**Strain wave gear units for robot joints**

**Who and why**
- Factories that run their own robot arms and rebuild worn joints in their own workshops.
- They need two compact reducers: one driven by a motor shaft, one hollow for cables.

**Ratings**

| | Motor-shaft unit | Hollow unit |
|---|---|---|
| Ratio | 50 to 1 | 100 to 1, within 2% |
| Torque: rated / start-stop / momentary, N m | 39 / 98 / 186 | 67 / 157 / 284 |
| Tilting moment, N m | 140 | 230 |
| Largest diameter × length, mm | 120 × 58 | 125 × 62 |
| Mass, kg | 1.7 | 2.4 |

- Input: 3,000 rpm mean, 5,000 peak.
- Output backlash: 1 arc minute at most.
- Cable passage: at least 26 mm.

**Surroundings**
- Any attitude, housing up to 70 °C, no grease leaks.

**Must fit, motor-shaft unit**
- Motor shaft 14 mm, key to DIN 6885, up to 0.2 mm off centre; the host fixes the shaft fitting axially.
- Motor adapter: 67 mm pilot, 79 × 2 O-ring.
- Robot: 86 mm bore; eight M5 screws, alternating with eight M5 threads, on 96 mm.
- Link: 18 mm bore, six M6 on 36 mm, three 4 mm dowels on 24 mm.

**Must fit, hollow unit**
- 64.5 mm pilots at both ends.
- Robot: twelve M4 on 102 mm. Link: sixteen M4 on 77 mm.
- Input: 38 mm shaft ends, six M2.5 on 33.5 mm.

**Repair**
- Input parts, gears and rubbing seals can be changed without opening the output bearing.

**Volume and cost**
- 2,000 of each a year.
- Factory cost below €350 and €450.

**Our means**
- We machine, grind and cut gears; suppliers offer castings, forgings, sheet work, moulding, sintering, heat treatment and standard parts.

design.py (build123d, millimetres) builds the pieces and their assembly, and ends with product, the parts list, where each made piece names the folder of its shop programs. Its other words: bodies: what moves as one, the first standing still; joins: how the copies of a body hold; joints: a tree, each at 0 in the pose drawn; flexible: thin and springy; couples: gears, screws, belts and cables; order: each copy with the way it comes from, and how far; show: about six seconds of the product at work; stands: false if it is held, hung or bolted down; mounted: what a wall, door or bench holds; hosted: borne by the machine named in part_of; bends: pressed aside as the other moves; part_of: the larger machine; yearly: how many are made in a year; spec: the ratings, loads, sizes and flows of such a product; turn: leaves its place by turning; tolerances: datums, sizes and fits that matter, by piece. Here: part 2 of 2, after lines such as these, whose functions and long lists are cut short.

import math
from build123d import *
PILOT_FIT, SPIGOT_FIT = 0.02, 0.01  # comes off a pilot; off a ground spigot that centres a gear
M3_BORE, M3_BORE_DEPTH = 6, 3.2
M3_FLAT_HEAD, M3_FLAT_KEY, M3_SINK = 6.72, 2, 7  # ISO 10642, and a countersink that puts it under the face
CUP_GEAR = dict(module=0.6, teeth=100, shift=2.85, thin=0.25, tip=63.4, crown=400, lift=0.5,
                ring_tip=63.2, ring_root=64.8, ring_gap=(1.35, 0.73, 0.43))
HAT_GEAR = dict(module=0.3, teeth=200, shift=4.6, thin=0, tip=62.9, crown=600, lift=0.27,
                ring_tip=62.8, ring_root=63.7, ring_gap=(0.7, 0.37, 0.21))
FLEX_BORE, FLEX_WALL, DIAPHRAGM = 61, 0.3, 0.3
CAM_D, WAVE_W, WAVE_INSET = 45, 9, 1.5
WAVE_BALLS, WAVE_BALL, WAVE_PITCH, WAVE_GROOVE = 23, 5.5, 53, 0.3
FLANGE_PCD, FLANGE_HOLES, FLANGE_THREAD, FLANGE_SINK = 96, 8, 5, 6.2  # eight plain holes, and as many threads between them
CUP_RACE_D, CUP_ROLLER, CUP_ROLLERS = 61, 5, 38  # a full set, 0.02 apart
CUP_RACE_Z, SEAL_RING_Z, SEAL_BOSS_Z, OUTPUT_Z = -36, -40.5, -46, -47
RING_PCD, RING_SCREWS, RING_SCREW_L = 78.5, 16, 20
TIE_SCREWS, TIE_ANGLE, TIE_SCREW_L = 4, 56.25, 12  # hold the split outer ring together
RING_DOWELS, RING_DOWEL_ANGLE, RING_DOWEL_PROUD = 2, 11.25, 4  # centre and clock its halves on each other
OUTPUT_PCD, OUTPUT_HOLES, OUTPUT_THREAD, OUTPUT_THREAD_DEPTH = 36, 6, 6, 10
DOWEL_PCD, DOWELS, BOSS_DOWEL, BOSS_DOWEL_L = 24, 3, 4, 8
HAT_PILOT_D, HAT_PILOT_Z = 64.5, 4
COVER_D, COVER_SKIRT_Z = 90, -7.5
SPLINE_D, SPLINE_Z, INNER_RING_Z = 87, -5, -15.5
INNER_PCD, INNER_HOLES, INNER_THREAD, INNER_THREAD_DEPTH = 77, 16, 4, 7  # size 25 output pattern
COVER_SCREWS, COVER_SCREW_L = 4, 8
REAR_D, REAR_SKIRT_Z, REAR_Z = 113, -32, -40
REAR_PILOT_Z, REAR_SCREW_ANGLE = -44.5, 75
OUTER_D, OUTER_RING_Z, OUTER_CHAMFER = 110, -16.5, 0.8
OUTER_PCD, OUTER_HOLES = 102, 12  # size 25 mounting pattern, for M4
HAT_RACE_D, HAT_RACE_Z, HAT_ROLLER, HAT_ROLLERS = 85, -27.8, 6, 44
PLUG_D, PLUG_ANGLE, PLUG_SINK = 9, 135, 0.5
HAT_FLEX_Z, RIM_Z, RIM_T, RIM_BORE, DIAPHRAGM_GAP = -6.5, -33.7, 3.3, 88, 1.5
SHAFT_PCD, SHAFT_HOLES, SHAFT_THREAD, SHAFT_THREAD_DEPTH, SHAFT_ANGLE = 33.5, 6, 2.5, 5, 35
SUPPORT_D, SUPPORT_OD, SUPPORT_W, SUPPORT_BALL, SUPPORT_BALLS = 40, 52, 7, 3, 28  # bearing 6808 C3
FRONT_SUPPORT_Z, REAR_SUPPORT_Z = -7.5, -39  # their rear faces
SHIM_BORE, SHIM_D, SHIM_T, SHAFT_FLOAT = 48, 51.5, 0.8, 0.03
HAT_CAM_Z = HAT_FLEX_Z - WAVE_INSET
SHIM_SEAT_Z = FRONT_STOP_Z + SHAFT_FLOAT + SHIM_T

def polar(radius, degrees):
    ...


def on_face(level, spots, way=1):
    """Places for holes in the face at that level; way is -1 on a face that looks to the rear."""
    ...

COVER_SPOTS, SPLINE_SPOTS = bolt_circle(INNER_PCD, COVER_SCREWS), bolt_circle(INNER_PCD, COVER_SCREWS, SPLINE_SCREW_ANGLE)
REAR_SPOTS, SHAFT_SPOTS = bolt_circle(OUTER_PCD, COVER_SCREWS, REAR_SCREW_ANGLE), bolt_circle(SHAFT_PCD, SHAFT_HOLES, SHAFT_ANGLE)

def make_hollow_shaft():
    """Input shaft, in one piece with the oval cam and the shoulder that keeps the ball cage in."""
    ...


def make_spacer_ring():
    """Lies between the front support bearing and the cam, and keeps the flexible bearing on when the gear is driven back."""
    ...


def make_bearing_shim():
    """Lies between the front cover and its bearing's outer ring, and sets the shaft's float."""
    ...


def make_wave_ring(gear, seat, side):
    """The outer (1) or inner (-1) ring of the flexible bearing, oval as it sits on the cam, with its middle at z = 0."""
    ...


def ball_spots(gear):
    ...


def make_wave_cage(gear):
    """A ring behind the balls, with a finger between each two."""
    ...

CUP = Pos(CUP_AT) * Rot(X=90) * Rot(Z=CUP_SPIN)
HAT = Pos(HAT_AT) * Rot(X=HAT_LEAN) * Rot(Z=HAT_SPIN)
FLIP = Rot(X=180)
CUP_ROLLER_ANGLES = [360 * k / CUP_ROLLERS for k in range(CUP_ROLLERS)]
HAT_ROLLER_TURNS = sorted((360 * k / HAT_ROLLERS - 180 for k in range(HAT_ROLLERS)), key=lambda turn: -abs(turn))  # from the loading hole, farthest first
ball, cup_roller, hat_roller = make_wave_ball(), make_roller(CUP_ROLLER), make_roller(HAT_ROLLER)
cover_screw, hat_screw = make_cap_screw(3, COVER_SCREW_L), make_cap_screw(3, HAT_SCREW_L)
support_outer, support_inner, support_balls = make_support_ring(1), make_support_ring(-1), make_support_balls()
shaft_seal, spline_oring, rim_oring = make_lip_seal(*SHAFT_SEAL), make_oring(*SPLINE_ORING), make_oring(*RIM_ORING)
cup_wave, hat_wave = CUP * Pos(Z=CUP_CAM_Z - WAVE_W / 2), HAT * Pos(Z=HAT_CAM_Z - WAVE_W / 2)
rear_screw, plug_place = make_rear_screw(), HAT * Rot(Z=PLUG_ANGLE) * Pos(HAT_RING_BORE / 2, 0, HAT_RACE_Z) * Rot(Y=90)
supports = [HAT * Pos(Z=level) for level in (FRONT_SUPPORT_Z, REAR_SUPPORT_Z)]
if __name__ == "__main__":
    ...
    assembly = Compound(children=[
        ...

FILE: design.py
        *[HAT * place * hat_screw for place in on_face(SPLINE_Z - M3_BORE_DEPTH, SPLINE_SPOTS)],  # Spline screw
        *[HAT * place * rear_screw for place in on_face(REAR_Z + (M3_SINK - M3_FLAT_HEAD) / 2, REAR_SPOTS, -1)],  # Rear screw
        HAT * make_hollow_shaft(),  # Hollow shaft-1
        hat_wave * make_wave_ring(HAT_GEAR, CAM_D, -1),  # Hat wave inner ring-1
        hat_wave * make_wave_ring(HAT_GEAR, FLEX_BORE, 1),  # Hat wave outer ring-1
        hat_wave * make_wave_cage(HAT_GEAR),  # Hat wave cage-1
        *[hat_wave * Pos(spot) * ball for spot in ball_spots(HAT_GEAR)],  # Hat wave ball
        HAT * Pos(Z=HAT_CAM_Z) * make_spacer_ring(),  # Spacer ring-1
        *[place * support_outer for place in supports],  # Support outer ring
        *[place * support_inner for place in supports],  # Support inner ring
        *[place * support_balls for place in supports],  # Support balls
        HAT * Pos(Z=SHIM_SEAT_Z - SHIM_T) * make_bearing_shim(),  # Bearing shim-1
        HAT * Pos(Z=HAT_PILOT_Z) * FLIP * shaft_seal,  # Shaft seal-1
        HAT * Pos(Z=REAR_PILOT_Z) * shaft_seal,  # Shaft seal-2
    ])


# ---- The product
def copies(name, count):
    return [f"{name}-{k + 1}" for k in range(count)]


def point(unit, level, spot=(0, 0)):
    return list((unit * Pos(*spot, level)).position)


def way(unit, x=0, y=0, z=0):
    return list((unit * Pos(x, y, z)).position - unit.position)


def put(unit, side, travel, *names):
    """A step along a unit's axis: from the input side (1) or the other (-1)."""
    return {"put": list(names), "from": way(unit, z=side), "travel": travel}


def made(name, material, finish, **more):
    return {name: {"folder": name.lower().replace(" ", "_"), "material": material, "finish": finish, **more}}


def pilot(d, level, band):
    """The tolerance of a centring diameter, about its size as drawn."""
    return {"features": [{"at": [d / 2, 0, level], "size": band}]}


def wave_bearing(unit, gear):
    name = f"flexible ball bearing 45 x 61 x 9 for a strain wave gear of {gear['teeth'] // 2} to 1"
    return {
        f"{unit} wave inner ring": {"bought": name, "material": "bearing steel", "finish": "ground steel", "grams": 15},
        f"{unit} wave outer ring": {"bought": name, "material": "bearing steel", "finish": "ground steel", "grams": 19},
        f"{unit} wave cage": {"bought": name, "material": "PA6-GF30", "finish": "black plastic", "grams": 2.5},
        f"{unit} wave ball": {"bought": name, "material": "bearing steel", "finish": "chrome", "grams": 0.68}}


def wave_copies(unit):
    return [f"{unit} wave inner ring-1", f"{unit} wave outer ring-1", f"{unit} wave cage-1", *copies(f"{unit} wave ball", WAVE_BALLS)]


def support(k):
    return [f"Support outer ring-{k}", f"Support inner ring-{k}", f"Support balls-{k}"]


SUPPORT = "thin section bearing 40 x 52 x 7, radial, 3.4 kN, clearance C3"
RACE_STEEL, GEAR_STEEL = "bearing steel 100Cr6", "alloy steel 42CrMo4"

product = {
    "name": "Strain wave gear units, size 25: cup type 50 to 1 and hollow-shaft hat type 100 to 1",
    "yearly": 2000,
    "part_of": "robot joint",
    "stands": False,
    "mounted": ["Cup housing-1", "Rear cover-1"],
    "pieces": {
        **made("Cup housing", "ductile iron", "bright steel"),
        **made("Cup outer ring", RACE_STEEL, "ground steel"),
        **made("Cup seal ring", RACE_STEEL, "ground steel"),
        **made("End ring", "steel C45", "blackened steel"),
        **made("Output ring", RACE_STEEL, "ground steel"),
        **made("Cup flexspline", GEAR_STEEL, "bright steel", flexible=True),
        **made("Clamp plate", "steel C45", "bright steel"),
        **made("Input hub", "steel C45", "bright steel"),
        **made("Oldham insert", GEAR_STEEL, "bright steel"),
        **made("Cam plug", GEAR_STEEL, "bright steel"),
        **made("Rub washer", "phosphor bronze", "#efd3a8 bronze"),
        **made("Rear cover", "steel C45", "bright steel"),
        **made("Hat flexspline", GEAR_STEEL, "bright steel", flexible=True),
        **made("Hat outer ring", RACE_STEEL, "ground steel"),
        **made("Loading plug", RACE_STEEL, "ground steel"),
        **made("Hat inner ring", RACE_STEEL, "ground steel"),
        **made("Circular spline", "ductile iron", "grey steel"),
        **made("Front cover", "steel C45", "bright steel"),
        **made("Hollow shaft", GEAR_STEEL, "bright steel"),
        **made("Spacer ring", "steel DC01", "bright steel"),
        **made("Bearing shim", "steel DC01", "ground steel"),
        **wave_bearing("Cup", CUP_GEAR),
        **wave_bearing("Hat", HAT_GEAR),
        # Rollers are picked by grade for a light preload.
        "Cup roller": {"bought": "cylindrical bearing roller 5 x 4.8", "material": "bearing steel", "finish": "ground steel", "grams": 0.73},
        "Hat roller": {"bought": "cylindrical bearing roller 6 x 5.8", "material": "bearing steel", "finish": "ground steel", "grams": 1.28},
        "Support outer ring": {"bought": SUPPORT, "material": "bearing steel", "finish": "ground steel", "grams": 15.1},
        "Support inner ring": {"bought": SUPPORT, "material": "bearing steel", "finish": "ground steel", "grams": 13.3},
        "Support balls": {"bought": SUPPORT, "material": "steel balls in a brass cage", "finish": "brass", "grams": 3.5},
        "Circlip": {"bought": "shaft circlip DIN 471 26 x 1.2, groove 24.9 x 1.3", "material": "spring steel", "finish": "blackened spring steel", "grams": 2, "flexible": True},
        # The lip seals are slimmer than stock sizes, and made to order; steel case and garter spring are left out
        "Output seal": {"bought": "rotary shaft seal 48 x 64 x 5, type A, nbr", "material": "rubber NBR", "finish": "black rubber", "grams": 12},
        "Main seal": {"bought": "rotary shaft seal 84 x 94 x 5, type A, nbr", "material": "rubber NBR", "finish": "black rubber", "grams": 13},
        "Shaft seal": {"bought": "rotary shaft seal 38 x 44 x 3, type A, fkm", "material": "rubber FKM", "finish": "#74423a rubber", "grams": 2.5},
        "Housing O-ring": {"bought": "ORING 69x1.5"},
        "Bearing O-ring": {"bought": "ORING 71x1"},
        "Spigot O-ring": {"bought": "ORING 15.5x1.5"},
        "Plug O-ring": {"bought": "ORING 7.5x1"},
        "Spline O-ring": {"bought": "ORING 68x1"},
        "Rim O-ring": {"bought": "ORING 90.5x1.5"},
        # Socket cap screws are class 12.9, and all screws go in with thread locker. On the boss screws it also seals the through threads.
        "Ring screw": {"bought": "ISO4762 M3x20", "finish": "blackened steel"},
        "Tie screw": {"bought": "ISO4762 M3x12", "finish": "blackened steel"},
        "Boss screw": {"bought": "ISO4762 M6x16", "finish": "blackened steel"},
        "Cover screw": {"bought": "ISO4762 M3x8", "finish": "#b4d2de zinc steel"},
        "Spline screw": {"bought": "ISO4762 M3x12", "finish": "blackened steel"},
        "Rear screw": {"bought": "ISO10642 M3x12", "finish": "blackened steel"},
        "Boss dowel": {"bought": "hardened dowel pin 4 m6 x 8, steel, ISO 8734", "material": "hardened steel, 60 HRC", "finish": "ground steel", "grams": 0.79},
        "Ring dowel": {"bought": "hardened dowel pin 3 m6 x 12, steel, ISO 8734", "material": "hardened steel, 60 HRC", "finish": "ground steel", "grams": 0.67},
        "Plug dowel": {"bought": "hardened dowel pin 3 m6 x 12, steel, ISO 8734", "material": "hardened steel, 60 HRC", "finish": "ground steel", "grams": 0.67},
    },
    # Balls, rollers and cages orbit at about half speed, and a flexible bearing's outer ring stays with its flexspline.
    "bodies": {
        "housings": ["Cup housing-1", "Rear cover-1"],
        "cup wave generator": ["Input hub-1", "Oldham insert-1", "Cam plug-1", "Rub washer-1", "Circlip-1", *wave_copies("Cup")],
        "cup output flange": ["Output ring-1", "Cup flexspline-1", "Clamp plate-1", "Spigot O-ring-1", *copies("Boss screw", OUTPUT_HOLES), *copies("Boss dowel", DOWELS), *copies("Cup roller", CUP_ROLLERS)],
        "hat wave generator": ["Hollow shaft-1", "Spacer ring-1", *wave_copies("Hat"), *copies("Support inner ring", 2), *copies("Support balls", 2)],
        "hat output flange": ["Hat inner ring-1", "Circular spline-1", "Front cover-1", "Support outer ring-1", "Bearing shim-1", "Shaft seal-1", *copies("Spline O-ring", 2),
                              *copies("Cover screw", COVER_SCREWS), *copies("Spline screw", COVER_SCREWS), *copies("Hat roller", HAT_ROLLERS)],
    },
    "joins": [
        ["Cup wave inner ring-1", "Cam plug-1", "press"], ["Hat wave inner ring-1", "Hollow shaft-1", "press"],
        ["Support inner ring-1", "Hollow shaft-1", "press"], ["Support inner ring-2", "Hollow shaft-1", "press"],
        ["Output seal-1", "Cup seal ring-1", "press"], ["Main seal-1", "Hat outer ring-1", "press"],
        ["Shaft seal-1", "Front cover-1", "press"], ["Shaft seal-2", "Rear cover-1", "press"],
        *[[dowel, "Output ring-1", "press"] for dowel in copies("Boss dowel", DOWELS)], ["Plug dowel-1", "Hat outer ring-1", "press"],
        *[[dowel, "Cup outer ring-1", "press"] for dowel in copies("Ring dowel", RING_DOWELS)],
    ],
    "joints": [
        # The cup unit's hub rides on the motor's shaft and bearings.
        {"name": "cup input", "type": "hinge", "on": "housings", "moves": "cup wave generator", "at": point(CUP, 0), "axis": way(CUP, z=1), "hosted": True},
        {"name": "cup output", "type": "hinge", "on": "housings", "moves": "cup output flange", "at": point(CUP, CUP_RACE_Z), "axis": way(CUP, z=1)},
        {"name": "hat input", "type": "hinge", "on": "housings", "moves": "hat wave generator", "at": point(HAT, REAR_SUPPORT_Z + SUPPORT_W / 2), "axis": way(HAT, z=1)},
        {"name": "hat output", "type": "hinge", "on": "housings", "moves": "hat output flange", "at": point(HAT, HAT_RACE_Z), "axis": way(HAT, z=1)},
    ],
    "couples": [
        # Each turn of a cam shifts its gears by two teeth. The cup unit holds its circular spline, the hat unit its flexspline.
        {"follows": "cup output", "drive": "cup input", "ratio": -2 / CUP_GEAR["teeth"], "between": ["Cup flexspline-1", "Cup wave outer ring-1"]},
        {"follows": "hat output", "drive": "hat input", "ratio": 2 / (HAT_GEAR["teeth"] + 2), "between": ["Circular spline-1", "Hat wave outer ring-1"]},
    ],
    "bends": [["Cup flexspline-1", "Cup wave outer ring-1"], ["Hat flexspline-1", "Hat wave outer ring-1"]],
    "order": [
        {"put": ["Cup housing-1"]},
        put(CUP, -1, 10, "Housing O-ring-1"),
        {"group": "clamp plate", "steps": [{"put": ["Clamp plate-1"]}, put(CUP, -1, 10, "Spigot O-ring-1")]},
        # Output side up, the outer ring's first half and the output ring stand on a stepped arbor, and form a trough for the rollers.
        {"group": "cup bearing", "steps": [
            {"put": ["Cup outer ring-1"]},
            put(CUP, -1, 15, *copies("Ring dowel", RING_DOWELS)),
            put(CUP, -1, 10, "Bearing O-ring-1"),
            put(CUP, -1, 15, "Output ring-1"),
            *[{"put": [roller], "from": way(CUP, *polar(1, angle), -1), "travel": 10} for roller, angle in zip(copies("Cup roller", CUP_ROLLERS), CUP_ROLLER_ANGLES)],
            put(CUP, -1, 20, "Cup seal ring-1"),
            put(CUP, -1, 15, "End ring-1"),
            put(CUP, -1, 20, *copies("Tie screw", TIE_SCREWS)),
            put(CUP, -1, 15, "Output seal-1"),
            put(CUP, 1, 15, *copies("Boss dowel", DOWELS)),
            put(CUP, 1, 15, "Cup flexspline-1"),
            put(CUP, 1, 45, "@clamp plate"),
            put(CUP, 1, 50, *copies("Boss screw", OUTPUT_HOLES))]},
        put(CUP, -1, 40, "@cup bearing"),
        put(CUP, -1, 30, *copies("Ring screw", RING_SCREWS)),
        {"group": "cup cam", "steps": [{"put": ["Cam plug-1"]}, put(CUP, 1, 15, *wave_copies("Cup"))]},
        {"group": "cup wave generator", "steps": [
            {"put": ["Input hub-1"]},
            put(CUP, 1, 25, "Oldham insert-1"),
            put(CUP, 1, 25, "@cup cam"),
            put(CUP, 1, 10, "Rub washer-1"),
            put(CUP, 1, 10, "Circlip-1")]},
        put(CUP, 1, 30, "@cup wave generator"),
        {"group": "hat shaft", "steps": [
            {"put": ["Hollow shaft-1"]},
            put(HAT, 1, 25, *wave_copies("Hat")),
            put(HAT, 1, 20, "Spacer ring-1"),
            put(HAT, 1, 20, *support(1)),
            put(HAT, -1, 25, *support(2))]},
        {"group": "front cover", "steps": [{"put": ["Front cover-1"]}, put(HAT, 1, 10, "Shaft seal-1"), put(HAT, -1, 10, "Spline O-ring-2"),
                                           put(HAT, -1, 15, "Bearing shim-1")]},
        {"group": "circular spline", "steps": [{"put": ["Circular spline-1"]}, put(HAT, -1, 10, "Spline O-ring-1")]},
        {"group": "plug", "steps": [{"put": ["Loading plug-1"]}, {"put": ["Plug O-ring-1"], "from": way(HAT, *polar(1, PLUG_ANGLE)), "travel": 10}]},
        {"group": "hat bearing", "steps": [
            {"put": ["Hat outer ring-1"]},
            put(HAT, 1, 25, "Hat inner ring-1"),
            *[{"put": [roller], "turn": {"at": point(HAT, HAT_RACE_Z), "axis": way(HAT, z=1), "angle": -turn}, "from": way(HAT, *polar(1, PLUG_ANGLE)), "travel": 20}
              for roller, turn in zip(copies("Hat roller", HAT_ROLLERS), HAT_ROLLER_TURNS)],
            {"put": ["@plug"], "from": way(HAT, *polar(1, PLUG_ANGLE)), "travel": 15},
            put(HAT, -1, 15, "Plug dowel-1"),
            put(HAT, 1, 10, "Main seal-1"),
            put(HAT, 1, 10, "@circular spline"),
            put(HAT, 1, 20, *copies("Spline screw", COVER_SCREWS))]},
        {"put": ["Rear cover-1"], "from": way(HAT, z=-1), "travel": 20},
        put(HAT, -1, 10, "Shaft seal-2"),
        put(HAT, 1, 15, "Rim O-ring-2"),
        put(HAT, 1, 15, "Hat flexspline-1"),
        put(HAT, 1, 35, "Rim O-ring-1"),
        put(HAT, 1, 35, "@hat bearing"),
        put(HAT, -1, 20, *copies("Rear screw", COVER_SCREWS)),
        put(HAT, 1, 55, "@hat shaft"),
        put(HAT, 1, 20, "@front cover"),
        put(HAT, 1, 15, *copies("Cover screw", COVER_SCREWS)),
    ],
    # The covers' skirts centre the hat unit's flexspline and cam on its circular spline. Their bands lie evenly about the drawn
    # sizes, which keeps the mean play at PILOT_FIT: IT7 where fine-turned, IT6 where ground
    "tolerances": {
        "Rear cover": pilot(OUTER_D, RIM_Z, "JS7"),
        "Hat flexspline": pilot(OUTER_D - PILOT_FIT, RIM_Z - RIM_T / 2, "js7"),
        "Hat outer ring": pilot(OUTER_D - PILOT_FIT, HAT_RACE_Z, "js6"),
        "Front cover": pilot(SPLINE_D, (SPLINE_Z + COVER_SKIRT_Z) / 2, "JS7"),
        "Circular spline": pilot(SPLINE_D - PILOT_FIT, COVER_SKIRT_Z, "js6"),
    },
    "show": [{"move": {"cup input": 2160, "hat input": 2160}, "seconds": 6, "steady": True}],
    "spec": {
        "grams": 3600,  # cup unit 1500, hat unit 2100
        # Momentary torque; the rated torques are 39 and 67 N m, and 98 and 157 at start and stop.
        "loads": [{"joint": "cup output", "newton_metres": 186}, {"joint": "hat output", "newton_metres": 284}],
        "mates": [["Cup housing-1", f"PCD {FLANGE_PCD}"], ["Output ring-1", f"PCD {OUTPUT_PCD}"], ["Output ring-1", f"PCD {DOWEL_PCD}"], ["Hat outer ring-1", f"PCD {OUTER_PCD}"],
                  ["Front cover-1", f"PCD {INNER_PCD}"], ["Hollow shaft-1", f"PCD {SHAFT_PCD}"]]},
}
